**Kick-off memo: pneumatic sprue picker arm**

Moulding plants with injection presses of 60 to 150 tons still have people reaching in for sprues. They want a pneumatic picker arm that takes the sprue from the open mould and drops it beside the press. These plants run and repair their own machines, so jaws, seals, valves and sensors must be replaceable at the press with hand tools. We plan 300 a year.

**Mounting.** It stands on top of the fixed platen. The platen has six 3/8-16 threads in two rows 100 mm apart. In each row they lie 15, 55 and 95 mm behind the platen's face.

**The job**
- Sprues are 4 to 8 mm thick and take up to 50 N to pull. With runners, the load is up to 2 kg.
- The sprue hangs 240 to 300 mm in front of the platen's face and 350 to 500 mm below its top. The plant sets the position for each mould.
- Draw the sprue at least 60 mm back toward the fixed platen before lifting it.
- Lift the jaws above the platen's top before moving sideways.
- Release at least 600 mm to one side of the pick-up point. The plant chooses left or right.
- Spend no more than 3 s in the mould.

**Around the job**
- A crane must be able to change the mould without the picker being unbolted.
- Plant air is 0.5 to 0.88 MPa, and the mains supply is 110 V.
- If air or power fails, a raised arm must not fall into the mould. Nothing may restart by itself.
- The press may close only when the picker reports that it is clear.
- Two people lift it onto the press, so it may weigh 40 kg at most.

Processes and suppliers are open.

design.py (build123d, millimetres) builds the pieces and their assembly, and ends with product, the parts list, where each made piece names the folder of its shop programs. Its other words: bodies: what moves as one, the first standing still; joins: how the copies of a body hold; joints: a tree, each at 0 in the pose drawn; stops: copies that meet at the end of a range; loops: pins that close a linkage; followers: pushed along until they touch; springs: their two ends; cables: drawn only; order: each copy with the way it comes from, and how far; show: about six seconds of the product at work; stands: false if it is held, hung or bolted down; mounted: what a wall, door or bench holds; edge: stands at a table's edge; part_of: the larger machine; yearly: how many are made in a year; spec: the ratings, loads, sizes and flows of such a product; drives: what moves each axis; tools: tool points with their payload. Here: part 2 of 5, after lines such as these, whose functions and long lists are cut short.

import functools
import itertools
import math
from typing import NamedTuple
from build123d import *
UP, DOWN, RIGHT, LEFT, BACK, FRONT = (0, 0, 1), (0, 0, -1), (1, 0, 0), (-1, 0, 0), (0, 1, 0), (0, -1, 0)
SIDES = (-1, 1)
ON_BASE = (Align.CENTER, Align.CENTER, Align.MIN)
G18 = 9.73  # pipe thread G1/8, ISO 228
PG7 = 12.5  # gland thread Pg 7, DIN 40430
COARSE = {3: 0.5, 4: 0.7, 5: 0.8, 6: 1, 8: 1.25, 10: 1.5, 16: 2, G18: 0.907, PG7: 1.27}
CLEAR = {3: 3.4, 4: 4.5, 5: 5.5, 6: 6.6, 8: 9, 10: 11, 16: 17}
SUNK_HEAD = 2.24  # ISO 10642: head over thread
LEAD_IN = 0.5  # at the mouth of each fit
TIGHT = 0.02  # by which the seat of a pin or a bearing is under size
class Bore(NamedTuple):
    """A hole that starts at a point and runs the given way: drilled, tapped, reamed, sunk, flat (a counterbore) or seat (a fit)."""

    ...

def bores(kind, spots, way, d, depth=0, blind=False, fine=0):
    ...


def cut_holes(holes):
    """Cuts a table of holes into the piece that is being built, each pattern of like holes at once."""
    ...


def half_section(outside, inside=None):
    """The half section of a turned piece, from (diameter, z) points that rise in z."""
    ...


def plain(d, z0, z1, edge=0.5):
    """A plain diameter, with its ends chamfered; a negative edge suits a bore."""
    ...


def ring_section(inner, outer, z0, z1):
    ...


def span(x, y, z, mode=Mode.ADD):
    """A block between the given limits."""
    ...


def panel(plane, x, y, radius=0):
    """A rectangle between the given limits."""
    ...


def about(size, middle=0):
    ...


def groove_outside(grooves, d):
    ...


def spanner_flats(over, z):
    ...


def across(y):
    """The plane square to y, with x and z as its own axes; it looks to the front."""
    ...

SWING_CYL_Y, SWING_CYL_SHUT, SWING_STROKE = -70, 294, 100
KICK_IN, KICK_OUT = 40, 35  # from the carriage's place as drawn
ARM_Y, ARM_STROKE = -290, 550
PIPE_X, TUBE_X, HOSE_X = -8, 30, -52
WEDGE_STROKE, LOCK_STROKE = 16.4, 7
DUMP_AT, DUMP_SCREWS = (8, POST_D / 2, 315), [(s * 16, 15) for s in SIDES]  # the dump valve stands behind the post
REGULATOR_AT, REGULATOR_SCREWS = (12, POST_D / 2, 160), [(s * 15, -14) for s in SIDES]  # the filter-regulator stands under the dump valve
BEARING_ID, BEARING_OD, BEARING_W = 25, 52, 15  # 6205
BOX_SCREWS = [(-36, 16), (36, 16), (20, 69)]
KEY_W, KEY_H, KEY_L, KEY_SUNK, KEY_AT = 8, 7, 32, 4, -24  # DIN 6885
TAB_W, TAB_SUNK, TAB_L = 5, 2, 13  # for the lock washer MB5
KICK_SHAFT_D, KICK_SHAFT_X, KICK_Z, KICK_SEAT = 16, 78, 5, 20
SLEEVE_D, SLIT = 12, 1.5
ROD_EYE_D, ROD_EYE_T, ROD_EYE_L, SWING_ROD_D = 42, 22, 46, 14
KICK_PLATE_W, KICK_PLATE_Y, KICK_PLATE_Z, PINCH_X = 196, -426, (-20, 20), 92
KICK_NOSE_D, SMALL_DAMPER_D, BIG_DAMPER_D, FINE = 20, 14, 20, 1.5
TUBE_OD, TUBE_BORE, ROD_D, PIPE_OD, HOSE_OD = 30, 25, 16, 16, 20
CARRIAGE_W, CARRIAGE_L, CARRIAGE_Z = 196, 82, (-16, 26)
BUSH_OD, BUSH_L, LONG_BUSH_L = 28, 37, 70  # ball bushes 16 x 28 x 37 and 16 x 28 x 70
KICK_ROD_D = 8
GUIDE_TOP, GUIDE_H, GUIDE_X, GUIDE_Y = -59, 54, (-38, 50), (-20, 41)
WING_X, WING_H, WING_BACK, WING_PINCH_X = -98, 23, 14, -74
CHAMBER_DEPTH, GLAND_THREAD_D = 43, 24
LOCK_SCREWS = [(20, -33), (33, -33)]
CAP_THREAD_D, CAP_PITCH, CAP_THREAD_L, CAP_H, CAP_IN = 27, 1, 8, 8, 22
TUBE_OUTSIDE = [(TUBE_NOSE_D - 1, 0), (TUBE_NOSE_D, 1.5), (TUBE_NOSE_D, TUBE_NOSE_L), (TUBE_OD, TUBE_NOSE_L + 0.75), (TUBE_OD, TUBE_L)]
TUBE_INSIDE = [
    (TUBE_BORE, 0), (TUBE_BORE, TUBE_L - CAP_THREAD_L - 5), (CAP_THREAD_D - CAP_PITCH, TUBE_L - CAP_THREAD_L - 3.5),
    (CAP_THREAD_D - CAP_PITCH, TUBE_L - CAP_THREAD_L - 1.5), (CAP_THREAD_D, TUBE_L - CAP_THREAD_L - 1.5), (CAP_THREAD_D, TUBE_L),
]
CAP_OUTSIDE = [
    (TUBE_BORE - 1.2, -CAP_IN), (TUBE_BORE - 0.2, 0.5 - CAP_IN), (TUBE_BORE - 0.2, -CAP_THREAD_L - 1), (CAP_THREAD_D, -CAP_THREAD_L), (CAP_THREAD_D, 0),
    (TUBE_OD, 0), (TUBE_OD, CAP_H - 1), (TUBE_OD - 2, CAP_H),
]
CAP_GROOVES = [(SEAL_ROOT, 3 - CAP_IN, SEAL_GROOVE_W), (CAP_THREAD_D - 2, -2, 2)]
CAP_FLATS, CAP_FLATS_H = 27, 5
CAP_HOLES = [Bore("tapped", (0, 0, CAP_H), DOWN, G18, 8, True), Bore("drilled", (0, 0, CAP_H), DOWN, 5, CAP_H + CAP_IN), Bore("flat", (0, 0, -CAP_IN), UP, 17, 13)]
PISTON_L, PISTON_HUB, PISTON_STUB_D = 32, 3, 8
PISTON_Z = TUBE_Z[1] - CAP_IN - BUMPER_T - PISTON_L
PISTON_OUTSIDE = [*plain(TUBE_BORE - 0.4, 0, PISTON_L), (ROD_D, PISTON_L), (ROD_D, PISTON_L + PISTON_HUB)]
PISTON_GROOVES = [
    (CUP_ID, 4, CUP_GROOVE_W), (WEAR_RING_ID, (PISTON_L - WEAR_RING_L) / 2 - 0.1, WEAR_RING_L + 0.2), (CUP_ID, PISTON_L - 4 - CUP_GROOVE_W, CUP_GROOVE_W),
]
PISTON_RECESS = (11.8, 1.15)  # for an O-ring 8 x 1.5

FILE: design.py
PISTON_HOLES = [Bore("reamed", (0, 0, PISTON_L + PISTON_HUB), DOWN, PISTON_STUB_D + 0.05, PISTON_L + PISTON_HUB), Bore("flat", (0, 0, 0), UP, *PISTON_RECESS)]
CHROME = 0.04  # rod and pipe are ground under size by this, and plated
END_TOP, END_H, END_WING_T = -142, 39, 11
ROD_L, ROD_STUB_D, ROD_STUB_L, PISTON_STUB_L = PISTON_Z - END_TOP, 10, 25, 47
ROD_NECK_D, ROD_NECK_L, ROD_CONE_L = 14.8, 9, 2.2  # the tommy hole lies in a neck, and a cone leads the seal on
ROD_HOLES = [Bore("drilled", (0, -ROD_NECK_D / 2, ROD_NECK_L / 2 + 0.5), BACK, 4, ROD_NECK_D)]
ROD_OUTSIDE = [
    (ROD_STUB_D - 2, -ROD_STUB_L), (ROD_STUB_D, 1 - ROD_STUB_L), (ROD_STUB_D, 0), (ROD_NECK_D, 0), (ROD_NECK_D, ROD_NECK_L),
    (ROD_D - CHROME, ROD_NECK_L + ROD_CONE_L), (ROD_D - CHROME, ROD_L - 0.3),
    (ROD_D - 0.6, ROD_L), (PISTON_STUB_D, ROD_L), (PISTON_STUB_D, ROD_L + PISTON_STUB_L - 1), (PISTON_STUB_D - 2, ROD_L + PISTON_STUB_L),
]
ROD_THREADS = [(ROD_STUB_D, COARSE[10], -ROD_STUB_L, -8), (PISTON_STUB_D, COARSE[8], ROD_L + PISTON_STUB_L, ROD_L + PISTON_L)]
GLAND_D, GLAND_H, GLAND_FLATS, GLAND_RIM, GLAND_THREAD_L, GLAND_NOSE_D, GLAND_IN = 34, 12, 30, 3, 13, 21, 30
GLAND_OUTSIDE = [
    *plain(GLAND_D, -GLAND_H, 0), (GLAND_THREAD_D, 0), (GLAND_THREAD_D, GLAND_THREAD_L - 1.5), (GLAND_NOSE_D, GLAND_THREAD_L), (GLAND_NOSE_D, GLAND_IN - 0.5),
    (GLAND_NOSE_D - 1, GLAND_IN),
]
GLAND_RELIEF = (21.7, 0, 3.5)
GLAND_THREAD = (GLAND_THREAD_D, FINE, GLAND_THREAD_L, 2.5)
PACKING_GROOVE, PACKING_H, WIPER_L, WIPER_ROOM = (22, -10, 4.5), 4.2, 2, 19  # for a pneumatic rod seal 16 x 22 with its wiper lip
GLAND_MOUTH = [(WIPER_ROOM + 2 * LEAD_IN, -GLAND_H), (WIPER_ROOM, LEAD_IN - GLAND_H), (WIPER_ROOM, PACKING_GROOVE[1] + 1)]
GLAND_INSIDE = [*GLAND_MOUTH, (ROD_D + 0.03, GLAND_MOUTH[-1][1]), (ROD_D + 0.03, GLAND_IN - LEAD_IN), (ROD_D + 0.03 + 2 * LEAD_IN, GLAND_IN)]
PIPE_GLAND_H, PIPE_GLAND_THREAD_L, PIPE_LINES = 19, 6, [(4, 1.3), (2.5, -2.1)]  # the gland grips the gripper's hose and its sensor's lead: diameter, y
PIPE_IN, PIPE_TOP, PIPE_BORE = 16, 638 - PIPE_GLAND_H, 11
PIPE_L = PIPE_TOP - END_TOP + PIPE_IN
PIPE_OUTSIDE = plain(PIPE_OD - CHROME, 0, PIPE_L, 1)
PIPE_THREAD = (PIPE_OD, FINE, 0, PIPE_IN + 8)  # the pipe is screwed in by the stopper that is clamped on it, and so has no flats
PIPE_GROOVE = (15.2, PIPE_L - 4, 1.1)  # DIN 471
PIPE_HOLES = [Bore("tapped", (0, 0, PIPE_L), DOWN, PG7, PIPE_GLAND_THREAD_L + 2)]
# Dog-point screws clock the pipe in the end block, and the stopper in a keyway along the pipe's back: within 3 degrees in all, of the 5 that the
# carriage's window leaves the stopper.
DOG_D, DOG_L, DOG_SCREW_L, SET_SCREW_Z = 2.5, 2, 8, -11  # ISO 4028 M4 x 8
KEYWAY_W, KEYWAY_FLOOR, KEYWAY_Z = DOG_D + 0.1, 6.8, (208, PIPE_L - 12)
PIPE_WINDOW_Z = about(2, PIPE_IN + SET_SCREW_Z)  # it takes up the thread's last turn
HOSE_Z, HOSE_BORE, HOSE_PITCH = (GUIDE_TOP - WING_H, 298), 16, 1
HOSE_L = HOSE_Z[1] - HOSE_Z[0]
HOSE_CAP_D, HOSE_CAP_Z, HOSE_NOSE_L = 28, (-21, 17), 3
HOSE_OUTSIDE = [(HOSE_OD, 0), (HOSE_OD, HOSE_L - HOSE_NOSE_L - 1), (HOSE_OD - 1.5, HOSE_L - HOSE_NOSE_L), (HOSE_OD - 1.5, HOSE_L)]
HOSE_INSIDE = [(HOSE_BORE + 2, 0), (HOSE_BORE, 1), (HOSE_BORE, HOSE_L)]
HOSE_THREAD = (HOSE_OD, HOSE_PITCH, HOSE_L - HOSE_NOSE_L, HOSE_L + HOSE_CAP_Z[0] - 1.5)
HOSE_CAP_THREAD = (HOSE_OD, HOSE_PITCH, HOSE_CAP_Z[0], 1 - HOSE_NOSE_L)
HOSE_CAP_OUTSIDE = plain(HOSE_CAP_D, *HOSE_CAP_Z, 1.5)
HOSE_CAP_INSIDE = [
    (HOSE_OD, HOSE_CAP_Z[0]), (HOSE_OD, HOSE_CAP_THREAD[3]), (HOSE_OD - HOSE_PITCH, HOSE_CAP_THREAD[3]), (HOSE_OD - HOSE_PITCH, 0), (HOSE_BORE, 0),
    (HOSE_BORE, HOSE_CAP_Z[1] - 2), (HOSE_BORE + 4, HOSE_CAP_Z[1]),
]


def make_main_tube():
    with BuildPart() as tube:
        revolve(half_section(TUBE_OUTSIDE, TUBE_INSIDE), Axis.Z)
    return tube.part


def make_top_cap():
    with BuildPart() as cap:
        revolve(half_section(CAP_OUTSIDE), Axis.Z)
        groove_outside(CAP_GROOVES, TUBE_OD)
        cut_holes(CAP_HOLES)
        spanner_flats(CAP_FLATS, (CAP_H - CAP_FLATS_H, CAP_H))
    return cap.part


def make_piston():
    with BuildPart() as piston:
        revolve(half_section(PISTON_OUTSIDE), Axis.Z)
        groove_outside(PISTON_GROOVES, TUBE_OD)
        cut_holes(PISTON_HOLES)
    return piston.part


def make_piston_rod():
    with BuildPart() as rod:
        revolve(half_section(ROD_OUTSIDE), Axis.Z)
        cut_holes(ROD_HOLES)
    return rod.part


def make_rod_gland():
    with BuildPart() as gland:
        revolve(half_section(GLAND_OUTSIDE, GLAND_INSIDE), Axis.Z)
        revolve(ring_section(ROD_D, PACKING_GROOVE[0], PACKING_GROOVE[1], sum(PACKING_GROOVE[1:])), Axis.Z, mode=Mode.SUBTRACT)
        groove_outside([GLAND_RELIEF], GLAND_D)
        spanner_flats(GLAND_FLATS, (-GLAND_H, -GLAND_RIM))
    return gland.part


def make_side_pipe():
    with BuildPart() as pipe:
        revolve(half_section(PIPE_OUTSIDE, plain(PIPE_BORE, 0, PIPE_L, 0)), Axis.Z)
        groove_outside([PIPE_GROOVE], TUBE_OD)
        cut_holes(PIPE_HOLES)
        for floor, ends, side in ((KEYWAY_FLOOR, KEYWAY_Z, -1), (0, PIPE_WINDOW_Z, 1)):
            with BuildSketch(across(floor)):
                SlotCenterPoint((0, sum(ends) / 2), (0, ends[1]), KEYWAY_W)
            extrude(amount=side * PIPE_OD, mode=Mode.SUBTRACT)
    return pipe.part


def make_hose_pipe():
    with BuildPart() as pipe:
        revolve(half_section(HOSE_OUTSIDE, HOSE_INSIDE), Axis.Z)
    return pipe.part


def make_hose_cap():
    with BuildPart() as cap:
        revolve(half_section(HOSE_CAP_OUTSIDE, HOSE_CAP_INSIDE), Axis.Z)
    return cap.part


# ---------------------------------------------------------------- stopper, end block and lock bracket; x counts from the side pipe

STOPPER_Z, STOPPER_H, STOPPER_X, STOPPER_Y, STOPPER_PINCH_X = 518, 24, (-26, 11), (-12, 37), -15
STOPPER_SHOULDER, STOPPER_TONGUE_X, STOPPER_TONGUE_R = 15, -7, 4.5  # the key screw lies flush in the shoulder beside the tongue
STOPPER_RISE = PIPE_TOP - (PIPE_L - PIPE_GROOVE[1]) - STOPPER_Z - STOPPER_H
STOPPER_HOLES = [
    Bore("reamed", (0, 0, STOPPER_H), DOWN, PIPE_OD, STOPPER_H),
    Bore("drilled", (STOPPER_PINCH_X, STOPPER_Y[1], STOPPER_H / 2), FRONT, CLEAR[6], STOPPER_Y[1]),
    Bore("flat", (STOPPER_PINCH_X, STOPPER_Y[1], STOPPER_H / 2), FRONT, 11, 17),
    Bore("tapped", (STOPPER_PINCH_X, 0, STOPPER_H / 2), FRONT, 6, -STOPPER_Y[0]),
    Bore("tapped", (0, STOPPER_SHOULDER, STOPPER_H / 2), FRONT, 4, STOPPER_SHOULDER - PIPE_OD / 2 + 1),
]
END_X, END_D, END_WING_X, END_WING_BACK = (-32, 22), 30, 56, 38
GRIPPER_SCREWS = [(sx * 15, sy * 9) for sx in SIDES for sy in SIDES]
LEAD_Z, LEAD_NOTCH_W, LEAD_NOTCH_X = -23, 12, -19
CHANNEL_W, CHANNEL_TOP = 10, -25  # hose and lead are laid in from below, and leave at the left end
GRIPPER_SCREW_SUNK = 4.5  # the heads lie under the spanner of the pipe's nut
RAMP_DEPTH, RAMP_ANGLE, RAMP_W = 5.5, 30, 10  # the wing pushes the lock's pin back when the arm is lifted without air
RAMP = [(END_WING_X - RAMP_DEPTH, 0), (END_WING_X, -RAMP_DEPTH / math.tan(math.radians(RAMP_ANGLE)))]  # x and z of its ends
END_BLOCK_HOLES = [
    Bore("tapped", (0, 0, 0), DOWN, PIPE_OD, PIPE_IN + 3, fine=FINE),
    Bore("drilled", (0, 0, 0), DOWN, PIPE_OD - FINE, END_H),
    Bore("drilled", (TUBE_X - PIPE_X, 0, 0), DOWN, ROD_STUB_D + 0.5, END_WING_T),
    *bores("drilled", [(x, y, 0) for x, y in GRIPPER_SCREWS], DOWN, CLEAR[4], END_H),
    *bores("flat", [(x, y, 0) for x, y in GRIPPER_SCREWS], DOWN, 8, GRIPPER_SCREW_SUNK),
    Bore("tapped", (0, -END_D / 2, SET_SCREW_Z), BACK, 4, END_D / 2 - 5),
]
LOCK_T, LOCK_Y, LOCK_TOP, LOCK_FOOT, LOCK_PIN_D, LOCK_NOSE_D = 5, (-14, 40), -85, -173, 6, 12
LOCK_GAP, SENSOR_GAP = 3, 1  # from the wing to the lock's pin and to the arm-up sensor
LOCK_Z, SENSOR_AT = END_TOP - END_WING_T - LOCK_PIN_D / 2 - LOCK_GAP, (28, END_TOP - END_WING_T / 2)
LOCK_HOLES = [
    *bores("drilled", [(y, GUIDE_TOP + z, LOCK_T) for y, z in LOCK_SCREWS], DOWN, CLEAR[5], LOCK_T),
    Bore("tapped", (0, LOCK_Z, LOCK_T), DOWN, LOCK_NOSE_D, LOCK_T, fine=1),
    Bore("tapped", (*SENSOR_AT, LOCK_T), DOWN, 8, LOCK_T, fine=1),
]


def make_stopper():
    (x0, x1), (y0, y1) = STOPPER_X, STOPPER_Y
    with BuildPart() as stopper:
        with BuildSketch() as outline:
            Polygon((x0, y0), (x1, y0), (x1, STOPPER_SHOULDER), (STOPPER_TONGUE_X, STOPPER_SHOULDER), (STOPPER_TONGUE_X, y1), (x0, y1), align=None)
            fillet(outline.vertices().filter_by(lambda v: v.Y < 0 or v.X > 0), 5)
            fillet(outline.vertices().sort_by_distance((STOPPER_TONGUE_X, STOPPER_SHOULDER, 0))[0], STOPPER_TONGUE_R)
            fillet(outline.vertices().group_by(Axis.Y)[-1], 2)
        extrude(amount=STOPPER_H)
        cut_holes(STOPPER_HOLES)
        span((x0, 0), about(SLIT), (0, STOPPER_H), Mode.SUBTRACT)
    return stopper.part


def make_end_block():
    with BuildPart() as block:
        span(END_X, about(END_D), (-END_H, 0))
        span((0, END_WING_X), (-END_D / 2, END_WING_BACK), (-END_WING_T, 0))
        fillet(block.edges().filter_by(Axis.Z).filter_by(lambda e: abs(e.center().X) + abs(e.center().Y - END_D / 2) < 0.01), 6.5)
        with BuildSketch(Plane.YZ.offset(LEAD_NOTCH_X)):
            with Locations((-END_D / 2, LEAD_Z)):
                SlotCenterToCenter(END_D, LEAD_NOTCH_W)
        extrude(amount=END_X[0] - LEAD_NOTCH_X, mode=Mode.SUBTRACT)
        span((END_X[0], 0), about(CHANNEL_W), (-END_H, CHANNEL_TOP), Mode.SUBTRACT)
        with BuildSketch(Plane.XZ):
            Polygon(*RAMP, (END_WING_X, 0), align=None)
        extrude(amount=RAMP_W / 2, both=True, mode=Mode.SUBTRACT)
        cut_holes(END_BLOCK_HOLES)
    return block.part


def make_lock_bracket():
    y0, y1 = LOCK_Y
    with BuildPart() as bracket:
        with BuildSketch() as outline:
            Polygon((y0, LOCK_FOOT), (-y0, LOCK_FOOT), (y1, LOCK_Z), (y1, LOCK_TOP), (0, LOCK_TOP), (y0, GUIDE_TOP - GUIDE_H), align=None)
            fillet(outline.vertices(), 4)
        extrude(amount=LOCK_T)
        cut_holes(LOCK_HOLES)
    return bracket.part


# ---------------------------------------------------------------- gripper; z counts from the body's top face

FLANGE_T = 10
MAGNET_D, MAGNET_T, MAGNET_SUNK = 12, 3, 0.5  # on the piston; it works the sprue sensor only part way down, with a sprue in the jaws
GRIP_TOP = END_TOP - END_H - FLANGE_T
FLANGE_SCREWS = [(s * 16, 0) for s in SIDES]  # they keep the cylinder shut while the gripper is off the arm
GRIP_PORT = Bore("tapped", (0, END_D / 2, FLANGE_T / 2), FRONT, 5, 5, True)  # in the back, where a finger reaches the fitting
FLANGE_HOLES = [
    *bores("drilled", [(x, y, FLANGE_T) for x, y in GRIPPER_SCREWS], DOWN, CLEAR[4], FLANGE_T),
    *[Bore(kind, (x, y, FLANGE_T), DOWN, d, FLANGE_T) for kind, d in (("drilled", CLEAR[3]), ("sunk", 3 * SUNK_HEAD)) for x, y in FLANGE_SCREWS],
    Bore("drilled", (0, 5.8, 0), UP, 5, 6.5, True),
    Bore("flat", (0, 0, 0), UP, MAGNET_D + 2, MAGNET_T + MAGNET_SUNK),
    GRIP_PORT,
]
GRIP_HEAD_W, GRIP_HEAD_H, GRIP_W, GRIP_T, GRIP_L = 42, 52, 36, 18, 109
GRIP_BORE, GRIP_BORE_DEPTH, WEDGE_D = 20, 49, 14
GRIP_RECESS = (24.2, 1.15)  # for an O-ring 21 x 1.5
CHEEK_T, CHEEK_END, CHEEK_SCREWS = 3, -170, [(s * 12.5, z) for s in SIDES for z in (-62, -100)]
CHEEK_SLOT_X, CHEEK_SLOT_Z, CHEEK_SLOT_W, CHEEK_SLOT_L = 8, -137, 5, 26
JAW_PIVOT, JAW_PIN_D = (9, -159), 5
COVER_SCREWS = [(14, -24), (14, -38)]
SPRUE_SENSOR_Z = -24
GRIP_HOLES = [
    Bore("seat", (0, 0, -GRIP_RECESS[1]), DOWN, GRIP_BORE, GRIP_BORE_DEPTH - GRIP_RECESS[1]),
    Bore("flat", (0, 0, 0), DOWN, *GRIP_RECESS),
    Bore("reamed", (0, 0, -GRIP_BORE_DEPTH), DOWN, WEDGE_D, GRIP_L - GRIP_BORE_DEPTH),
    *bores("tapped", [(x, y, 0) for x, y in GRIPPER_SCREWS], DOWN, 4, 12.5, blind=True),
    *bores("tapped", [(x, y, 0) for x, y in FLANGE_SCREWS], DOWN, 3, 8, blind=True),
    *bores("drilled", [(x, -GRIP_T / 2, z) for x, z in CHEEK_SCREWS], BACK, 2.5, GRIP_T),
    *[Bore("tapped", (x, s * GRIP_T / 2, z), (0, -s, 0), 3, 8) for s in SIDES for x, z in CHEEK_SCREWS],
    *bores("tapped", [(x, -END_D / 2, z) for x, z in COVER_SCREWS], BACK, 3, 6, blind=True),
    Bore("drilled", (0, -END_D / 2, 3 - GRIP_BORE_DEPTH), BACK, 2.5, END_D / 2),  # vent of the spring's room
    Bore("tapped", (-GRIP_HEAD_W / 2, 0, SPRUE_SENSOR_Z), RIGHT, 3, 6, True),
]
CHEEK_HOLES = [
    *[Bore(kind, (x, z, CHEEK_T), DOWN, d, CHEEK_T) for kind, d in (("drilled", CLEAR[3]), ("sunk", 3 * SUNK_HEAD)) for x, z in CHEEK_SCREWS],
    *bores("reamed", [(s * JAW_PIVOT[0], JAW_PIVOT[1], CHEEK_T) for s in SIDES], DOWN, JAW_PIN_D + 0.1, CHEEK_T),
]
COVER_X, COVER_Z, COVER_T = (-28, 20), (-46, -16), 1.5
ROLLER_D, ROLLER_L, ROLLER_PIN_D, ROLLER_AT = 8, 8, 3, (-3.8, 20)  # from the jaw's pivot
ROLLER_OUTSIDE = plain(ROLLER_D, *about(ROLLER_L), 0.3)
ROLLER_HOLES = [Bore("reamed", (0, 0, ROLLER_L / 2), DOWN, ROLLER_PIN_D + 0.1, ROLLER_L)]
WEDGE_ANGLE, WEDGE_TIP_T, WEDGE_HEAD = 15, 2, 13  # two flat faces, on which the rollers bear with their whole length
WEDGE_TOUCH = (
    JAW_PIVOT[0] + ROLLER_AT[0] - ROLLER_D / 2 * math.cos(math.radians(WEDGE_ANGLE)),
    JAW_PIVOT[1] + ROLLER_AT[1] + ROLLER_D / 2 * math.sin(math.radians(WEDGE_ANGLE)),
)


def on_wedge(thick):
    """The x and z of the wedge's face where it is so thick."""
    return (thick / 2, WEDGE_TOUCH[1] + (thick / 2 - WEDGE_TOUCH[0]) / math.tan(math.radians(WEDGE_ANGLE)))


WEDGE_FACE = [on_wedge(WEDGE_TIP_T), on_wedge(WEDGE_D + 2)]
WEDGE_TIP = WEDGE_FACE[0][1]
WEDGE_OUTSIDE = [
    (WEDGE_D - 1.1, WEDGE_TIP), (WEDGE_D - 0.1, WEDGE_TIP + LEAD_IN), (WEDGE_D - 0.1, -WEDGE_HEAD), *plain(GRIP_BORE - 0.2, -WEDGE_HEAD, 0),
]
WEDGE_GROOVE = (16.6, -9, 2.7)  # for an O-ring 16.5 x 2
WEDGE_HOLES = [Bore("flat", (0, 0, 0), DOWN, MAGNET_D + 0.2, MAGNET_SUNK)]
JAW_T, JAW_L, JAW_SIDE, JAW_TAIL_R, JAW_TIP, JAW_KNEE = 17.7, 50, 6, 3.5, (2, 5.5), -11
FORK_W, FORK_FLOOR = ROLLER_L + 0.3, 14
JAW_SPRING_Z, JAW_SPRING_SUNK = -7, 5
JAW_FACE_ANGLE, JAW_FACE_TOP = 8, -22  # the faces are parallel on an 8 mm sprue, and hook under a thinner one
TOOTH_PITCH, TOOTH_DEPTH, FURROW_DEPTH = 3, 1.3, 1.2  # grooves across and furrows along the face leave pointed teeth
JAW_TEETH, JAW_FURROWS = [k * TOOTH_PITCH - JAW_L for k in range(1, 8)], [k * TOOTH_PITCH for k in range(-2, 3)]
JAW_HOLES = [
    Bore("reamed", (0, -JAW_T / 2, 0), BACK, JAW_PIN_D, JAW_T),
    Bore("reamed", (ROLLER_AT[0], -JAW_T / 2, ROLLER_AT[1]), BACK, ROLLER_PIN_D - TIGHT, JAW_T),
    Bore("flat", (-JAW_SIDE, 0, JAW_SPRING_Z), RIGHT, 5, JAW_SPRING_SUNK),
]
RETURN_SPRING = dict(wire=1.5, outer=19, active_coils=7.5, free_length=54, fitted_length=GRIP_BORE_DEPTH - WEDGE_HEAD)
JAW_SPRING = dict(wire=0.5, outer=4.5, active_coils=8, free_length=19, fitted_length=2 * (JAW_PIVOT[0] - JAW_SIDE + JAW_SPRING_SUNK))


def on_jaw(z, depth=0):
    """The x of the gripping face, or of the root of a groove in it."""
    return JAW_TIP[0] - (z + JAW_L) * math.tan(math.radians(JAW_FACE_ANGLE)) + depth


FURROW = [(on_jaw(z, FURROW_DEPTH), z) for z in (-JAW_L - 4, JAW_TEETH[-1])]  # x and z of its ends


def make_gripper_flange():
    with BuildPart() as flange:
        extrude(panel(Plane.XY, END_X, about(END_D), 2), FLANGE_T)
        cut_holes(FLANGE_HOLES)
    return flange.part


def make_gripper_body():
    with BuildPart() as body:
        span(about(GRIP_HEAD_W), about(END_D), (-GRIP_HEAD_H, 0))
        span(about(GRIP_W), about(GRIP_T), (-GRIP_L, -GRIP_HEAD_H))
        cut_holes(GRIP_HOLES)
    return body.part


def make_support_plate():
    with BuildPart() as plate:
        with BuildSketch() as outline:
            add(panel(Plane.XY, about(GRIP_W), (CHEEK_END, -GRIP_HEAD_H - 0.5), 2))
            with Locations(*[(s * CHEEK_SLOT_X, CHEEK_SLOT_Z) for s in SIDES]):
                SlotOverall(CHEEK_SLOT_L, CHEEK_SLOT_W, rotation=90, mode=Mode.SUBTRACT)
        extrude(amount=CHEEK_T)
        cut_holes(CHEEK_HOLES)
    return plate.part


def make_sensor_cover():
    with BuildPart() as cover:
        extrude(panel(Plane.XY, COVER_X, COVER_Z, 3), COVER_T)
        cut_holes(bores("drilled", [(x, z, COVER_T) for x, z in COVER_SCREWS], DOWN, CLEAR[3], COVER_T))
    return cover.part


def make_wedge_piston():
    with BuildPart() as wedge:
        revolve(half_section(WEDGE_OUTSIDE), Axis.Z)
        groove_outside([WEDGE_GROOVE], GRIP_BORE)
        with BuildSketch(Plane.XZ):
            Polygon(WEDGE_FACE[0], (WEDGE_FACE[1][0], WEDGE_TIP), WEDGE_FACE[1], align=None)
            mirror(about=Plane.YZ)
        extrude(amount=WEDGE_D, both=True, mode=Mode.SUBTRACT)
        cut_holes(WEDGE_HOLES)
    return wedge.part


def make_roller():
    with BuildPart() as roller:
        revolve(half_section(ROLLER_OUTSIDE), Axis.Z)
        cut_holes(ROLLER_HOLES)
    return roller.part


def make_jaw():
    x, z = ROLLER_AT
    with BuildPart() as jaw:
        with BuildSketch(Plane.XZ) as outline:
            with BuildLine():
                Polyline(
                    (x - JAW_TAIL_R, z), (-JAW_SIDE, 4), (-JAW_SIDE, JAW_KNEE), (on_jaw(JAW_FACE_TOP), JAW_FACE_TOP), (JAW_TIP[0], -JAW_L),
                    (JAW_TIP[1], -JAW_L), (JAW_SIDE, JAW_KNEE), (JAW_SIDE, 2), (x + JAW_TAIL_R, z),
                )
                ThreePointArc((x + JAW_TAIL_R, z), (x, z + JAW_TAIL_R), (x - JAW_TAIL_R, z))
            make_face()
        extrude(amount=JAW_T / 2, both=True)
        span(about(4 * JAW_SIDE), about(FORK_W), (FORK_FLOOR, JAW_L), Mode.SUBTRACT)
        with BuildSketch(Plane.XZ):
            for z in JAW_TEETH:
                root = on_jaw(z, TOOTH_DEPTH)
                Polygon((root, z), (root - 2, z + 2), (root - 2, z - 2), align=None)
        extrude(amount=JAW_T, both=True, mode=Mode.SUBTRACT)
        (x0, z0), (x1, z1) = FURROW
        with BuildSketch(Plane.XY.offset(z0)):
            for y in JAW_FURROWS:
                Polygon((x0, y), (x0 - 1.4, y + 1.4), (x0 - 1.4, y - 1.4), align=None)
        extrude(amount=math.hypot(x1 - x0, z1 - z0), dir=Vector(x1 - x0, 0, z1 - z0).normalized(), mode=Mode.SUBTRACT)
        cut_holes(JAW_HOLES)
    return jaw.part


def coil_spring(sizes):
    with BuildPart() as spring:
        revolve(ring_section(sizes["outer"] - 2 * sizes["wire"], sizes["outer"], 0, sizes["fitted_length"]), Axis.Z)
    return spring.part


def make_return_spring():
    return coil_spring(RETURN_SPRING)


def make_jaw_spring():
    return coil_spring(JAW_SPRING)


# ---------------------------------------------------------------- valve box; z counts from the housing's roof

BOX_W, BOX_BACK, BOX_H, CHASSIS_T, LID_T, BOX_BEND_R = 160, 85, 130, 2, 1.2, 2
BOARD_X, BOARD_Z, BOARD_T, BOARD_STANDOFF, LID_STANDOFF = (-76, 70), (40, 120), 1.6, 35, 40
STANDOFFS = [(x, z) for x in (-71, 48) for z in (66, 114)]  # the cover's screws stand above the horn
TERMINAL_PILLAR = (-11, 45)  # it backs the board between its terminals
PILLARS = [*STANDOFFS, TERMINAL_PILLAR]
BOARD_BACK = BOX_BACK - CHASSIS_T - BOARD_STANDOFF
BOX_Y = (BOARD_BACK - BOARD_T - LID_STANDOFF - LID_T, BOX_BACK)
SEAM, CHASSIS_CORNER, CHASSIS_BEND, RELIEF = 0.5, 4, BOX_BEND_R + CHASSIS_T, 2
CHASSIS_X, CHASSIS_FRONT = (CHASSIS_T + SEAM - BOX_W / 2, BOX_W / 2 - LID_T - SEAM), BOX_Y[0] + LID_T + SEAM
SOCKET_Y, SOCKET_Z, SOCKET_SLOT = 55, sum(BOARD_Z) / 2, (78, 20)
SWITCH_AT, BUZZER_HOLE_AT, SMALL_HOLE_AT = (55, 20), (30, 20), (30, 122)
# The power supply hangs on the back wall, behind the board. Its terminals and the earth stud stand under the board's edge and look to the front,
# so that a straight driver reaches them with only the cover off.
SUPPLY_AT, SUPPLY_PITCH = (-41, 53), 39
SUPPLY_SCREWS = [(SUPPLY_AT[0], z) for z in about(SUPPLY_PITCH, SUPPLY_AT[1])]
MAINS_AT, PRESS_AT, FUSE_AT, EARTH_AT = (2, 19), (26, 20), (50, 20), (-8, 32)  # in the back wall
BOND_AT, LID_BOND_AT = (36, 35), (18, 32)  # the studs of the cover's earth wire
VENTS, VENT_SIZE = [(x, z) for x in range(-63, -17, 9) for z in (15, 96, 110)], (10, 3)  # under and over the supply
LEADS_AT, LEADS_D = (-65, 20), 10  # a gland in the roof grips the leads, which are glued into one shrink sleeve
MANIFOLD_L, MANIFOLD_W, MANIFOLD_H, MANIFOLD_Y, GALLERY_PITCH = 108, 60, 23, 40, 16
VALVE_XS, VALVE_W, VALVE_H, VALVE_PORT_Y, VALVE_SCREW = [21, 2, -17, -36], 18, 28, 18, (6, 8)
VALVE_PORTS = [(x, k * GALLERY_PITCH, MANIFOLD_H) for x in VALVE_XS for k in (-1, 0, 1)]
VALVE_RECESS = (9, 1.15)  # for an O-ring 6 x 1.5 round each port
COIL_L, COIL_H = 30, 40
MANIFOLD_SCREWS = [(sx * 49, sy * 25.5) for sx in SIDES for sy in SIDES]
CLINCH_HOLE = 5.4
MANIFOLD_HOLES = [
    *[Bore("tapped", (s * MANIFOLD_L / 2, 0, MANIFOLD_H / 2), (-s, 0, 0), G18, 8, True) for s in SIDES],
    *[Bore("drilled", (s * MANIFOLD_L / 2, 0, MANIFOLD_H / 2), (-s, 0, 0), 8, MANIFOLD_L / 2 + 7) for s in SIDES],
    *bores("tapped", [(MANIFOLD_L / 2, s * GALLERY_PITCH, MANIFOLD_H / 2) for s in SIDES], LEFT, G18, 8, blind=True),
    *bores("drilled", [(MANIFOLD_L / 2, s * GALLERY_PITCH, MANIFOLD_H / 2) for s in SIDES], LEFT, 8.5, MANIFOLD_L / 2 - VALVE_XS[-1] + 3, blind=True),
    *bores("drilled", VALVE_PORTS, DOWN, 5, MANIFOLD_H / 2),
    *bores("flat", VALVE_PORTS, DOWN, *VALVE_RECESS),
    *bores("tapped", [(x + s * VALVE_SCREW[0], s * VALVE_SCREW[1], MANIFOLD_H) for x in VALVE_XS for s in SIDES], DOWN, 3, 8, blind=True),
    *bores("drilled", [(x, y, MANIFOLD_H) for x, y in MANIFOLD_SCREWS], DOWN, CLEAR[4], MANIFOLD_H),
]
CHASSIS_FLOOR_HOLES = [(x, y, CLEAR[5]) for x, y in BOX_SCREWS]
CHASSIS_TOP_HOLES = [(x, y, 10) for x, y in BOX_SCREWS] + [(x, MANIFOLD_Y + y, CLINCH_HOLE) for x, y in MANIFOLD_SCREWS] + [(*LEADS_AT, 16.3)]
CHASSIS_BACK_HOLES = [
    *[(x, z, CLEAR[3]) for x, z in PILLARS + SUPPLY_SCREWS], (*MAINS_AT, 12.3), (*PRESS_AT, 16.3), (*FUSE_AT, 12.3), (*EARTH_AT, 4), (*BOND_AT, 4),
]
LID_FRONT_HOLES = [(x, z, CLEAR[3]) for x, z in STANDOFFS]
LID_SIDE_HOLES = [(*SWITCH_AT, 6.4), (*BUZZER_HOLE_AT, 8), (*SMALL_HOLE_AT, 3), (*LID_BOND_AT, 4)]


def channel_section(plane, width, depth, t):
    """A U of sheet: its web lies on the first axis, and its legs rise along the second."""
    with BuildSketch(plane) as section:
        RectangleRounded(width, 2 * depth, BOX_BEND_R + t, align=(Align.CENTER, Align.MIN))
        with Locations((0, t)):
            RectangleRounded(width - 2 * t, 2 * depth, BOX_BEND_R, align=(Align.CENTER, Align.MIN), mode=Mode.SUBTRACT)
        Rectangle(width, depth, align=(Align.CENTER, Align.MIN), mode=Mode.INTERSECT)
    return section.sketch


def angle_section(plane, long, deep, t):
    """An L of sheet, with its heel on the origin and its legs along the two axes."""
    with BuildSketch(plane) as section:
        RectangleRounded(2 * long, 2 * deep, BOX_BEND_R + t, align=Align.MIN)
        with Locations((t, t)):
            RectangleRounded(2 * long, 2 * deep, BOX_BEND_R, align=Align.MIN, mode=Mode.SUBTRACT)
        Rectangle(long, deep, align=Align.MIN, mode=Mode.INTERSECT)
    return section.sketch


def make_box_chassis():
    """Floor, roof and left wall are bent from the back wall."""
    left, deep, flat = -BOX_W / 2, BOX_BACK - CHASSIS_FRONT, BOX_BACK - CHASSIS_BEND - RELIEF
    with BuildPart() as chassis:
        side = Plane((CHASSIS_X[0], BOX_BACK, BOX_H / 2), x_dir=UP, z_dir=RIGHT)
        extrude(channel_section(side, BOX_H, deep, CHASSIS_T), CHASSIS_X[1] - CHASSIS_X[0])
        fillet(chassis.edges().filter_by(Axis.Z).group_by(Axis.Y)[0].group_by(Axis.X)[-1], CHASSIS_CORNER)
        span((left, left + CHASSIS_BEND + RELIEF), (flat, BOX_BACK), (0, BOX_H), Mode.SUBTRACT)
        heel = Plane((left, BOX_BACK, CHASSIS_BEND + RELIEF), x_dir=FRONT, z_dir=UP)
        extrude(angle_section(heel, deep, 2 * CHASSIS_BEND, CHASSIS_T), BOX_H - 2 * (CHASSIS_BEND + RELIEF))
        span((left, left + CHASSIS_T), (CHASSIS_FRONT, flat), (0, BOX_H))
        cut_holes([Bore("drilled", (x, y, 0), UP, d, CHASSIS_T) for x, y, d in CHASSIS_FLOOR_HOLES])
        cut_holes([Bore("drilled", (x, y, BOX_H), DOWN, d, CHASSIS_T) for x, y, d in CHASSIS_TOP_HOLES])
        cut_holes([Bore("drilled", (x, BOX_Y[1], z), FRONT, d, CHASSIS_T) for x, z, d in CHASSIS_BACK_HOLES])
        with BuildSketch(across(BOX_Y[1])):
            with Locations(*VENTS):
                SlotOverall(*VENT_SIZE, rotation=90)
        extrude(amount=CHASSIS_T, mode=Mode.SUBTRACT)
    return chassis.part


def make_box_cover():
    """Front and right side; it slides off to the right, behind the horn."""
    with BuildPart() as cover:
        extrude(angle_section(Plane((BOX_W / 2, BOX_Y[0], 0), x_dir=BACK, z_dir=UP), BOX_BACK - BOX_Y[0], BOX_W, LID_T), BOX_H)
        cut_holes([Bore("drilled", (x, BOX_Y[0], z), BACK, d, LID_T) for x, z, d in LID_FRONT_HOLES])
        cut_holes([Bore("drilled", (BOX_W / 2, y, z), LEFT, d, LID_T) for y, z, d in LID_SIDE_HOLES])
        with BuildSketch(Plane.YZ.offset(BOX_W / 2)):
            with Locations((SOCKET_Y, SOCKET_Z)):
                SlotOverall(*SOCKET_SLOT, rotation=90)  # for the hand control's D-sub 37 plug
        extrude(amount=-LID_T, mode=Mode.SUBTRACT)
    return cover.part


def make_manifold():
    with BuildPart() as manifold:
        Box(MANIFOLD_L, MANIFOLD_W, MANIFOLD_H, align=ON_BASE)
        cut_holes(MANIFOLD_HOLES)
    return manifold.part


BOARD_HOLE = 3.2
SOCKET_PITCH, SOCKET_LUG_IN = 63.5, 5  # D-sub 37, IEC 60807-3; it stands on the board's back
SOCKET_LUGS = [(BOARD_X[1] - SOCKET_LUG_IN, z) for z in about(SOCKET_PITCH, SOCKET_Z)]
COIL_PLUGS = [(-61 + 9 * k, 113) for k in range(6)]  # the last is the dump valve's
SENSOR_PLUGS = [(-58 + 12.5 * k, 100) for k in range(4)]
SUPPLY_TERMINAL, SIGNAL_TERMINAL, CONTACT_TERMINAL = (-62, 47), (-38, 47), (19, 47)


def make_relay_board():
    with BuildPart() as board:
        extrude(panel(Plane.XY, BOARD_X, BOARD_Z), BOARD_T)
        with Locations(*PILLARS, *SOCKET_LUGS):
            Hole(BOARD_HOLE / 2)
    return board.part


# ---------------------------------------------------------------- bought parts, to their catalogue sizes

CAP_HEADS = {3: (5.5, 2.5), 4: (7, 3), 5: (8.5, 4), 6: (10, 5), 8: (13, 6), 10: (16, 8)}  # ISO 4762: head, key
PAN_HEADS = {3: (5.6, 2.4), 4: (8, 3.1)}  # ISO 7045: head, height
FITTINGS = {(G18, 6): (13, 16.5, 6), (G18, 4): (10, 15, 6), (G18, 8): (14, 20, 6), (5, 4): (10, 14.5, 4)}  # thread and tube: hexagon, height, thread's length
COLLAR_H = 2.4
ELBOW = (14, 15, 23)  # for 8 mm tube: hexagon, height of the outlet, its reach
THROTTLES = {6: (13, 14, 21), 4: (11, 12, 18.5)}  # tube: hexagon, height of the outlet, its reach
SWING_CAP_D, SWING_TUBE_D, SWING_BORE, SWING_CAPS, SWING_NOSE = 46, 42, 40, ((18, 48), (182, 210)), (32, 224)
SWING_ROOM, SWING_PISTON_L, SWING_ROD_IN, SWING_EYE = (55, 175), 20, 14, (26, 19.6, 12)
SWING_PORTS, REED_AT, BAND_T = [sum(cap) / 2 for cap in SWING_CAPS], (68, 160), 0.5
KICK_CAP_D, KICK_TUBE_D, KICK_BORE, KICK_L, KICK_CAP_L, KICK_NOSE_L = 28, 21.6, 20, 130, 18, 21
KICK_PORTS, KICK_ROD_IN, KICK_PISTON_L = (-9, -112), 12, 14
DAMPERS = {"kick": (SMALL_DAMPER_D, 70, 15, 12, 8), "up": (BIG_DAMPER_D, 100, 30, 17, 10), "down": (BIG_DAMPER_D, 135, 50, 14, 10)}  # thread, body, stroke, head, head's height
STOP_COLLAR_D, STOP_COLLAR_ON, STOP_COLLAR_H = 25, 16, DAMPERS["down"][4] + 1  # its length on the damper's thread, and above the nose
LOCK_D, LOCK_L = 25, 29
SUPPLY_SIZE = (62.5, 51, 28)
CLIP_D, CLIP_T, CLIP_W, CLIP_REACH = 14, 1.3, 10, 16
TRIM_T, TRIM_DEPTH = 0.8, 3.5
DAMPER_NUT_H, KICK_NUT_H = 6, 7
TOOTHED_T, LUG_SHEET = 0.5, 0.8
TIE_W, TIE_T, TIE_HEAD = 3.6, 1.2, (6.4, 6.2, 4.6)
LEAD_D, REED_TIE_AT = 2.5, 44
DUMP_W, DUMP_T, DUMP_COIL, DUMP_LEAD_Z = 44, 30, (22, 52), 62  # the coil's width, and its height with its plug
REGULATOR_W, REGULATOR_H, REGULATOR_KNOB, REGULATOR_GAUGE = 40, 44, (28, 36), (25, 16, 4)  # knob: diameter, height; gauge: diameter, depth, over the ports
BOWL_D, BOWL_L, BOWL_BORE, BOWL_ON, DRAIN_D, DRAIN_L = 36, 56, 30, 8, 10, 12

SOCKET_L, SOCKET_H, SOCKET_SHELL, CONTACT_PITCH = 69.4, 12.5, (54.8, 7.9, 6.2), (2.77, 2.84)


def hexagon(flats, z0, z1, mode=Mode.ADD):
    with BuildSketch(Plane.XY.offset(z0)) as outline:
        RegularPolygon(flats / 2, 6, major_radius=False)
    extrude(outline.sketch, z1 - z0, mode=mode)


def barrel(d, z0, z1, mode=Mode.ADD):
    with Locations((0, 0, z0)):
        Cylinder(d / 2, z1 - z0, align=ON_BASE, mode=mode)


@functools.cache
def cap_screw(d, length):
    head, key = CAP_HEADS[d]
    with BuildPart() as screw:
        revolve(half_section([(0.8 * d, -length), (d, 0.1 * d - length), (d, 0), (head, 0), (head, 0.9 * d), (head - 0.2 * d, d)]), Axis.Z)
        hexagon(key, 0.45 * d, d, Mode.SUBTRACT)
    return screw.part


@functools.cache
def sunk_screw(d, length):
    with BuildPart() as screw:
        revolve(half_section([(0.8 * d, -length), (d, 0.1 * d - length), (d, -d * (SUNK_HEAD - 1) / 2), (d * SUNK_HEAD, 0)]), Axis.Z)
        hexagon(0.63 * d, -0.44 * d, 0, Mode.SUBTRACT)
    return screw.part


@functools.cache
def pan_screw(d, length):
    head, high = PAN_HEADS[d]
    with BuildPart() as screw:
        revolve(
            half_section([(0.8 * d, -length), (d, 0.1 * d - length), (d, 0), (head, 0), (head, 0.45 * high), (0.85 * head, 0.8 * high), (0.6 * head, high)]),
            Axis.Z,
        )
        with Locations((0, 0, high)):
            for angle in (0, 90):
                Box(0.5 * head, 0.2 * d, 1.2 * high, rotation=(0, 0, angle), mode=Mode.SUBTRACT)
    return screw.part


def button_screw():
    with BuildPart() as screw:
        revolve(half_section([(2.3, -6), (3, -5.64), (3, 0), (5.7, 0), (5.7, 0.25), (5.2, 0.66), (2.6, 1.65)]), Axis.Z)
        hexagon(2, 0.6, 1.65, Mode.SUBTRACT)
    return screw.part


def set_screw(d, length):
    with BuildPart() as screw:
        revolve(half_section([(0.78 * d, -length), (d, 0.12 * d - length), (d, 0)]), Axis.Z)
        hexagon(d / 2, -0.58 * d, 0, Mode.SUBTRACT)
    return screw.part


def dog_screw():
    """Its tip is at z = 0."""
    with BuildPart() as screw:
        revolve(half_section([(DOG_D, 0), (DOG_D, DOG_L), (3.2, DOG_L), (4, DOG_L + 0.4), (4, DOG_SCREW_L)]), Axis.Z)
        hexagon(2, DOG_SCREW_L - 2.3, DOG_SCREW_L, Mode.SUBTRACT)
    return screw.part


def hexagon_bolt(d, length, flats, high):
    with BuildPart() as bolt:
        revolve(half_section([(d - 1.2, -length), (d, 0.6 - length), (d, 0)]), Axis.Z)
        hexagon(flats, 0, high)
    return bolt.part


@functools.cache
def nut(d, flats, high):
    with BuildPart() as part:
        hexagon(flats, 0, high)
        revolve(
            half_section([(flats, 0), (1.2 * flats, 0.06 * flats), (1.2 * flats, high - 0.06 * flats), (flats, high)], plain(d, 0, high, 0)), Axis.Z,
            mode=Mode.INTERSECT,
        )
    return part.part


def nylon_nut(d, flats, high, collar):
    with BuildPart() as part:
        add(nut(d, flats, high))
        revolve(half_section([(0.94 * flats, high), (0.8 * flats, high + collar)], plain(d, high, high + collar, 0)), Axis.Z)
    return part.part


@functools.cache
def ring(inner, outer, high):
    with BuildPart() as part:
        revolve(ring_section(inner, outer, 0, high), Axis.Z)
    return part.part


@functools.cache
def dowel(d, length):
    with BuildPart() as pin:
        revolve(half_section(plain(d, 0, length, min(0.1 * d, 0.5))), Axis.Z)
    return pin.part


@functools.cache
def o_ring(bore, cord):
    with BuildPart() as seal:
        Torus((bore + cord) / 2, cord / 2)
    return seal.part


@functools.cache
def u_cup(inner, outer, high, wiper=0):
    """A lip seal as it sits: its heel on z = 0 and its lips above, with a wiper's lip below if it has one."""
    outside = [(outer - 0.2, 0), (outer - 0.3, 0.4 * high), (outer, 0.8 * high), (outer - 0.7, high)]
    inside = [(inner + outer - d, z) for d, z in outside]
    if wiper:
        outside, inside = [(inner + 1, -wiper), (inner + 2.4, 0), *outside], [(inner, -wiper), *inside]
    middle = (inner + outer) / 2
    with BuildPart() as cup:
        revolve(half_section(outside, inside), Axis.Z)
        revolve(half_section([(middle, 0.5 * high), (middle + 1.2, high)], [(middle - 1.2, high)]), Axis.Z, mode=Mode.SUBTRACT)
    return cup.part


@functools.cache
def bore_circlip(groove, t, width, lug, gap):
    with BuildPart() as clip:
        with BuildSketch():
            Circle(groove / 2)
            with Locations((0, -0.2 * width)):
                Circle(groove / 2 - 0.8 * width, mode=Mode.SUBTRACT)
            with Locations((0, -groove / 2)):
                Rectangle(gap + 1.4 * lug, lug, align=(Align.CENTER, Align.MIN))
            Circle(groove / 2, mode=Mode.INTERSECT)
            Rectangle(gap, groove, align=(Align.CENTER, Align.MAX), mode=Mode.SUBTRACT)
        extrude(amount=t)
    return clip.part


def shaft_circlip(groove, t, width, lug, gap):
    with BuildPart() as clip:
        with BuildSketch():
            with Locations((0, 0.2 * width)):
                Circle(groove / 2 + 0.8 * width)
            Rectangle(gap + 1.8 * lug, groove / 2 + lug, align=(Align.CENTER, Align.MAX))
            Circle(groove / 2 + lug, mode=Mode.INTERSECT)
            Circle(groove / 2, mode=Mode.SUBTRACT)
            Rectangle(gap, groove + lug, align=(Align.CENTER, Align.MAX), mode=Mode.SUBTRACT)
        extrude(amount=t)
    return clip.part


def magnet():
    with BuildPart() as disc:
        revolve(half_section(plain(MAGNET_D, 0, MAGNET_T, 0.2)), Axis.Z)
    return disc.part


@functools.cache
def ball_bush(length):
    with BuildPart() as bush:
        revolve(half_section(plain(BUSH_OD, 0, length), plain(KICK_SHAFT_D + 0.04, 0, length, -0.8)), Axis.Z)
    return bush.part


def parallel_key():
    with BuildPart() as key:
        with BuildSketch(Plane.YZ):
            SlotOverall(KEY_L, KEY_W, rotation=90)
        extrude(amount=KEY_H)
    return key.part


def lock_washer():
    with BuildPart() as washer:
        revolve(ring_section(BEARING_ID + 0.1, 32, 0, 1.25), Axis.Z)
        span((BEARING_ID / 2 - TAB_SUNK + 0.1, BEARING_ID / 2 + 1), about(TAB_W - 0.2), (0, 1.25))
        with PolarLocations(17, 13):
            Box(4, 4, 1.25, align=ON_BASE)
    return washer.part


def shaft_nut():
    with BuildPart() as part:
        revolve(half_section([(32, 0), (38, 1.7), (38, 7)], plain(BEARING_ID, 0, 7, 0)), Axis.Z)
        with PolarLocations(19, 4):
            Box(4, 5, 7, align=ON_BASE, mode=Mode.SUBTRACT)
    return part.part


@functools.cache
def fitting(thread, tube):
    flats, high, long = FITTINGS[thread, tube]
    with BuildPart() as part:
        revolve(
            half_section(
                [
                    (thread - 1, -long), (thread, 0.5 - long), (thread, 0), (flats - 0.4, 0), (flats - 0.4, high), (tube + 2, high), (tube + 2, high + 1),
                    (tube + 4, high + 1), (tube + 4, high + COLLAR_H),
                ]
            ),
            Axis.Z,
        )
        hexagon(flats, 0, 5)
        barrel(0.6 * tube, -long, high, Mode.SUBTRACT)
        barrel(tube + 0.2, 3, high + COLLAR_H, Mode.SUBTRACT)
    return part.part


@functools.cache
def throttle(tube, release=False):
    """A speed controller: a push-in elbow with a needle, its knob and its lock nut, and on some a button that releases trapped air."""
    flats, high, reach = THROTTLES[tube]
    with BuildPart() as part:
        revolve(half_section([(G18 - 1, -6), (G18, -5.5), (G18, 0), (flats - 0.4, 0), (flats - 0.4, high + tube)]), Axis.Z)
        hexagon(flats, 0, 4)
        with Locations(Plane((0, 0, high), z_dir=RIGHT)):
            Cylinder(tube / 2 + 1.8, reach, align=ON_BASE)
            if release:
                Cylinder(3.5, flats, align=(Align.CENTER, Align.CENTER, Align.MAX))
        hexagon(7, high + tube, high + tube + 3)
        barrel(3, high + tube, high + tube + 7)
        barrel(8, high + tube + 7, high + tube + 11)
        barrel(0.6 * tube, -6, high + tube / 2, Mode.SUBTRACT)
        cut_holes([Bore("flat", (reach, 0, high), LEFT, tube + 0.2, reach - 6), Bore("flat", (reach, 0, high), LEFT, tube / 2, reach)])
    return part.part


def elbow():
    """A push-in elbow that swivels on its thread."""
    flats, high, reach = ELBOW
    with BuildPart() as part:
        revolve(half_section([(G18 - 1, -6), (G18, -5.5), (G18, 0), (flats - 0.4, 0), (flats - 0.4, high + flats / 2)]), Axis.Z)
        hexagon(flats, 0, 5)
        with Locations(Plane((0, 0, high), z_dir=RIGHT)):
            Cylinder(flats / 2 - 1, reach, align=ON_BASE)
        barrel(6, -6, high + 4, Mode.SUBTRACT)
        cut_holes([Bore("flat", (reach, 0, high), LEFT, 8.2, reach - 6), Bore("flat", (reach, 0, high), LEFT, 5, reach)])
    return part.part


def silencer():
    with BuildPart() as part:
        revolve(half_section([(G18 - 1, -6), (G18, -5.5), (G18, 0), (10, 0), (10, 4), (8, 15)]), Axis.Z)
        hexagon(12, 0, 4)
        barrel(5, -6, 12, Mode.SUBTRACT)
    return part.part


def port_plug():
    with BuildPart() as plug:
        revolve(half_section([(G18 - 1, -6), (G18, -5.5), (G18, 0), (14, 0), (14, 3)]), Axis.Z)
        hexagon(5, -2, 3, Mode.SUBTRACT)
    return plug.part


VALVE_HOLES = bores("tapped", [(0, s * VALVE_PORT_Y, VALVE_H) for s in SIDES], DOWN, G18, 8)


def valve_body():
    with BuildPart() as body:
        extrude(panel(Plane.XZ, about(VALVE_W), (0, VALVE_H), 1), MANIFOLD_W / 2, both=True)
        cut_holes(VALVE_HOLES + bores("drilled", [(s * VALVE_SCREW[0], s * VALVE_SCREW[1], VALVE_H) for s in SIDES], DOWN, 3.2, VALVE_H))
        cut_holes(bores("flat", [(0, k * GALLERY_PITCH, 0) for k in (-1, 0, 1)], UP, 5, 6))
    return body.part


def valve_coil():
    """The block on its top is the plug of its lead."""
    with BuildPart() as coil:
        extrude(panel(Plane.XZ, about(VALVE_W), (1, VALVE_H + 3), 2), COIL_L)
        span(about(VALVE_W - 4), (4 - COIL_L, -8), (VALVE_H + 3, COIL_H + 6))
    return coil.part


DUMP_HOLES = [  # outlet, supply, exhaust
    Bore("tapped", (-DUMP_W / 2, DUMP_T / 2, 0), RIGHT, G18, 8),
    *bores("tapped", [(x, DUMP_T / 2, -DUMP_W / 2) for x in about(DUMP_W / 2)], UP, G18, 8),
]


def dump_body():
    """It lies on y = 0; the needle in its face sets how slowly the air comes back."""
    with BuildPart() as body:
        extrude(panel(Plane.XZ, about(DUMP_W), about(DUMP_W), 2), -DUMP_T)
        with Locations(Plane((0, DUMP_T, 0), z_dir=BACK)):
            Cylinder(4, 5, align=ON_BASE)
        cut_holes(DUMP_HOLES + bores("drilled", [(x, DUMP_T, z) for x, z in DUMP_SCREWS], FRONT, CLEAR[4], DUMP_T))
    return body.part


def dump_coil():
    wide, high = DUMP_COIL
    with BuildPart() as coil:
        extrude(panel(Plane.XY.offset(DUMP_W / 2), about(wide), about(wide + 4, DUMP_T / 2), 2), high)
        with Locations(Plane((0, DUMP_T / 2, DUMP_LEAD_Z), z_dir=LEFT)):
            Cylinder(5, wide, align=ON_BASE)  # the plug's gland
    return coil.part


REGULATOR_HOLES = [Bore("tapped", (s * REGULATOR_W / 2, 0, 0), (-s, 0, 0), G18, 8) for s in SIDES]  # outlet, inlet
BOWL_TOP = -REGULATOR_H / 2


def regulator_body():
    """Its gauge is in its face and its knob on top; the knob locks when it is pushed down."""
    (knob_d, knob_h), (gauge_d, gauge_t, gauge_z), face = REGULATOR_KNOB, REGULATOR_GAUGE, REGULATOR_W / 2
    with BuildPart() as body:
        extrude(panel(Plane.XZ, about(REGULATOR_W), about(REGULATOR_H), 2), face, both=True)
        barrel(knob_d, REGULATOR_H / 2, REGULATOR_H / 2 + knob_h)
        chamfer(body.edges().sort_by(Axis.Z)[-1], 2)
        barrel(BOWL_BORE, BOWL_TOP - BOWL_ON, BOWL_TOP)
        with Locations(Plane((0, face, gauge_z), z_dir=BACK)):
            Cylinder(gauge_d / 2, gauge_t, align=ON_BASE)
        cut_holes(REGULATOR_HOLES + bores("drilled", [(x, face, z) for x, z in REGULATOR_SCREWS], FRONT, CLEAR[4], REGULATOR_W))
    return body.part


def regulator_bowl():
    """It screws onto the body's neck and hangs from z = 0, with its drain below."""
    with BuildPart() as bowl:
        barrel(BOWL_D, -BOWL_L, 0)
        fillet(bowl.edges().sort_by(Axis.Z)[0], BOWL_D / 4)
        offset(amount=(BOWL_BORE - BOWL_D) / 2, openings=bowl.faces().sort_by(Axis.Z)[-1])
        barrel(DRAIN_D, -BOWL_L - DRAIN_L, -BOWL_L)
    return bowl.part


SWING_PORT_HOLES = bores("tapped", [(SWING_CAP_D / 2 - 1, 0, -z) for z in SWING_PORTS], LEFT, G18, 8)


def swing_barrel():
    """It hangs from its eye along -z."""
    with BuildPart() as part:
        with BuildSketch(Plane.XZ):
            Circle(SWING_EYE[0] / 2)
            Rectangle(SWING_EYE[0], SWING_CAPS[0][0], align=(Align.CENTER, Align.MAX))
            Circle(SWING_EYE[2] / 2 + 0.02, mode=Mode.SUBTRACT)
        extrude(amount=SWING_EYE[1] / 2, both=True)
        barrel(SWING_TUBE_D, -SWING_CAPS[1][0], -SWING_CAPS[0][1])
        for z0, z1 in SWING_CAPS:
            revolve(half_section(plain(SWING_CAP_D, -z1, -z0, 1)), Axis.Z)
        barrel(SWING_NOSE[0], -SWING_NOSE[1], -SWING_CAPS[1][1])
        span((SWING_CAP_D / 2 - 1, SWING_CAP_D), about(SWING_CAP_D), (-SWING_NOSE[1], 0), Mode.SUBTRACT)
        barrel(SWING_BORE, -SWING_ROOM[1], -SWING_ROOM[0], Mode.SUBTRACT)
        barrel(SWING_ROD_D + 0.1, -SWING_NOSE[1], -SWING_ROOM[1], Mode.SUBTRACT)
        cut_holes(SWING_PORT_HOLES)
    return part.part


SWING_ROD_END = SWING_CYL_SHUT - ROD_EYE_L + SWING_ROD_IN


def swing_rod():
    with BuildPart() as rod:
        barrel(SWING_BORE - 0.1, -SWING_ROOM[0] - SWING_PISTON_L, -SWING_ROOM[0])
        barrel(SWING_ROD_D, -SWING_ROD_END, -SWING_ROOM[0])
    return rod.part


REED_PLUG_AT = (0, SWING_TUBE_D / 2 + 4, 13)


def reed_switch():
    with BuildPart() as switch:
        extrude(panel(across(SWING_TUBE_D / 2 + BAND_T), about(10), about(26), 1.5), -9)
        with Locations(REED_PLUG_AT):
            Cylinder(2.5, 5, align=ON_BASE)
    return switch.part


KICK_PORT_HOLES = bores("tapped", [(0, KICK_CAP_D / 2 - 1, z) for z in KICK_PORTS], FRONT, G18, 7)
KICK_ROOM = (-KICK_CAP_L - 2 - KICK_IN - KICK_OUT - KICK_PISTON_L, -KICK_CAP_L - 2)
KICK_ROD_END = ARM_Y - CARRIAGE_L / 2 + KICK_ROD_IN - KICK_PLATE_Y


def kick_barrel():
    with BuildPart() as part:
        barrel(KICK_TUBE_D, -KICK_L, 0)
        revolve(half_section(plain(KICK_CAP_D, -KICK_CAP_L, 0, 1)), Axis.Z)
        revolve(half_section(plain(KICK_CAP_D, -KICK_L, KICK_PORTS[1] + 9, 1)), Axis.Z)
        barrel(KICK_NOSE_D, 0, KICK_NOSE_L)
        span(about(KICK_CAP_D), (KICK_CAP_D / 2 - 1, KICK_CAP_D), (-KICK_L, 0), Mode.SUBTRACT)
        barrel(KICK_BORE - 9, *KICK_ROOM, Mode.SUBTRACT)
        barrel(KICK_ROD_D + 0.1, KICK_ROOM[1], KICK_NOSE_L, Mode.SUBTRACT)
        cut_holes(KICK_PORT_HOLES)
    return part.part


def kick_rod():
    with BuildPart() as rod:
        barrel(KICK_BORE - 9.1, KICK_ROOM[0] + KICK_OUT, KICK_ROOM[1] - KICK_IN)
        barrel(KICK_ROD_D, KICK_ROOM[1] - KICK_IN, KICK_ROD_END)
    return rod.part


@functools.cache
def damper_body(size):
    """Its nose is at z = 0, and the plunger stands out along +z."""
    d, long, stroke, _, _ = DAMPERS[size]
    with BuildPart() as body:
        revolve(half_section(plain(d, -long, 0, 0.8)), Axis.Z)
        barrel(d / 2, -stroke - 16, -10, Mode.SUBTRACT)
        barrel(0.3 * d + 0.1, -10, 0, Mode.SUBTRACT)
    return body.part


@functools.cache
def damper_plunger(size):
    d, _, stroke, head, high = DAMPERS[size]
    with BuildPart() as plunger:
        revolve(half_section(plain(head, 0, high, 1)), Axis.Z)
        barrel(0.3 * d, -stroke - 10, 0)
        barrel(d / 2 - 0.1, -stroke - 15, -stroke - 10)
    return plunger.part


def stop_collar():
    """It is screwed down on the damper's nose, which is at z = 0."""
    head_room = DAMPERS["down"][3] + 1
    with BuildPart() as collar:
        inside = [(BIG_DAMPER_D, -STOP_COLLAR_ON), (BIG_DAMPER_D, 0), (head_room, 0), (head_room, STOP_COLLAR_H)]
        revolve(half_section(plain(STOP_COLLAR_D, -STOP_COLLAR_ON, STOP_COLLAR_H), inside), Axis.Z)
        spanner_flats(STOP_COLLAR_D - 3, (1, STOP_COLLAR_H))
    return collar.part


LOCK_PORT_HOLES = [Bore("tapped", (LOCK_D / 2 - 0.5, 0, 9), LEFT, 5, 5)]


def lock_body():
    with BuildPart() as body:
        revolve(half_section([(LOCK_NOSE_D, -LOCK_T), (LOCK_NOSE_D, 0), *plain(LOCK_D, 0, LOCK_L, 1)]), Axis.Z)
        span((LOCK_D / 2 - 0.5, LOCK_D), about(LOCK_D), (0, LOCK_L), Mode.SUBTRACT)
        barrel(12, 10, 15 + LOCK_STROKE, Mode.SUBTRACT)
        barrel(LOCK_PIN_D + 0.1, -LOCK_T, 10, Mode.SUBTRACT)
        cut_holes(LOCK_PORT_HOLES)
    return body.part


def lock_pin():
    with BuildPart() as pin:
        revolve(half_section([(LOCK_PIN_D - 2, -LOCK_T - LOCK_STROKE), (LOCK_PIN_D, 1 - LOCK_T - LOCK_STROKE), (LOCK_PIN_D, 10), (11.9, 10), (11.9, 15)]), Axis.Z)
    return pin.part


PROXIMITY_L, SENSOR_PLUG_AT, SENSOR_PLUG_L = 45, (0, 15, 6), 16
ANGLED_PLUG_ON, ANGLED_PLUG_L, ANGLED_PLUG_OUT = 6, 18, (16, 13)  # length on the sensor's thread, whole length, and x and z of the lead's outlet


def proximity_switch():
    with BuildPart() as switch:
        revolve(half_section(plain(8, 0, PROXIMITY_L)), Axis.Z)
    return switch.part


def sprue_sensor():
    """A reed switch with a slotted lug, so that it can be slid to the piston's place with a sprue in the jaws."""
    with BuildPart() as sensor:
        span((-5, 5), (-9, 9), (0, 2))
        span((-5, 5), (9, 22), (0, SENSOR_PLUG_AT[2]))
        with Locations(SENSOR_PLUG_AT):
            Cylinder(2.5, 5, align=ON_BASE)
        with BuildSketch():
            SlotOverall(10, CLEAR[3], rotation=90)
        extrude(amount=2, mode=Mode.SUBTRACT)
    return sensor.part


def sensor_plug():
    with BuildPart() as plug:
        revolve(half_section([(6.5, 0), (6.5, 10), (4, SENSOR_PLUG_L)], [(5, 0), (5, 5.5), (0, 5.5), (0, SENSOR_PLUG_L)]), Axis.Z)
    return plug.part
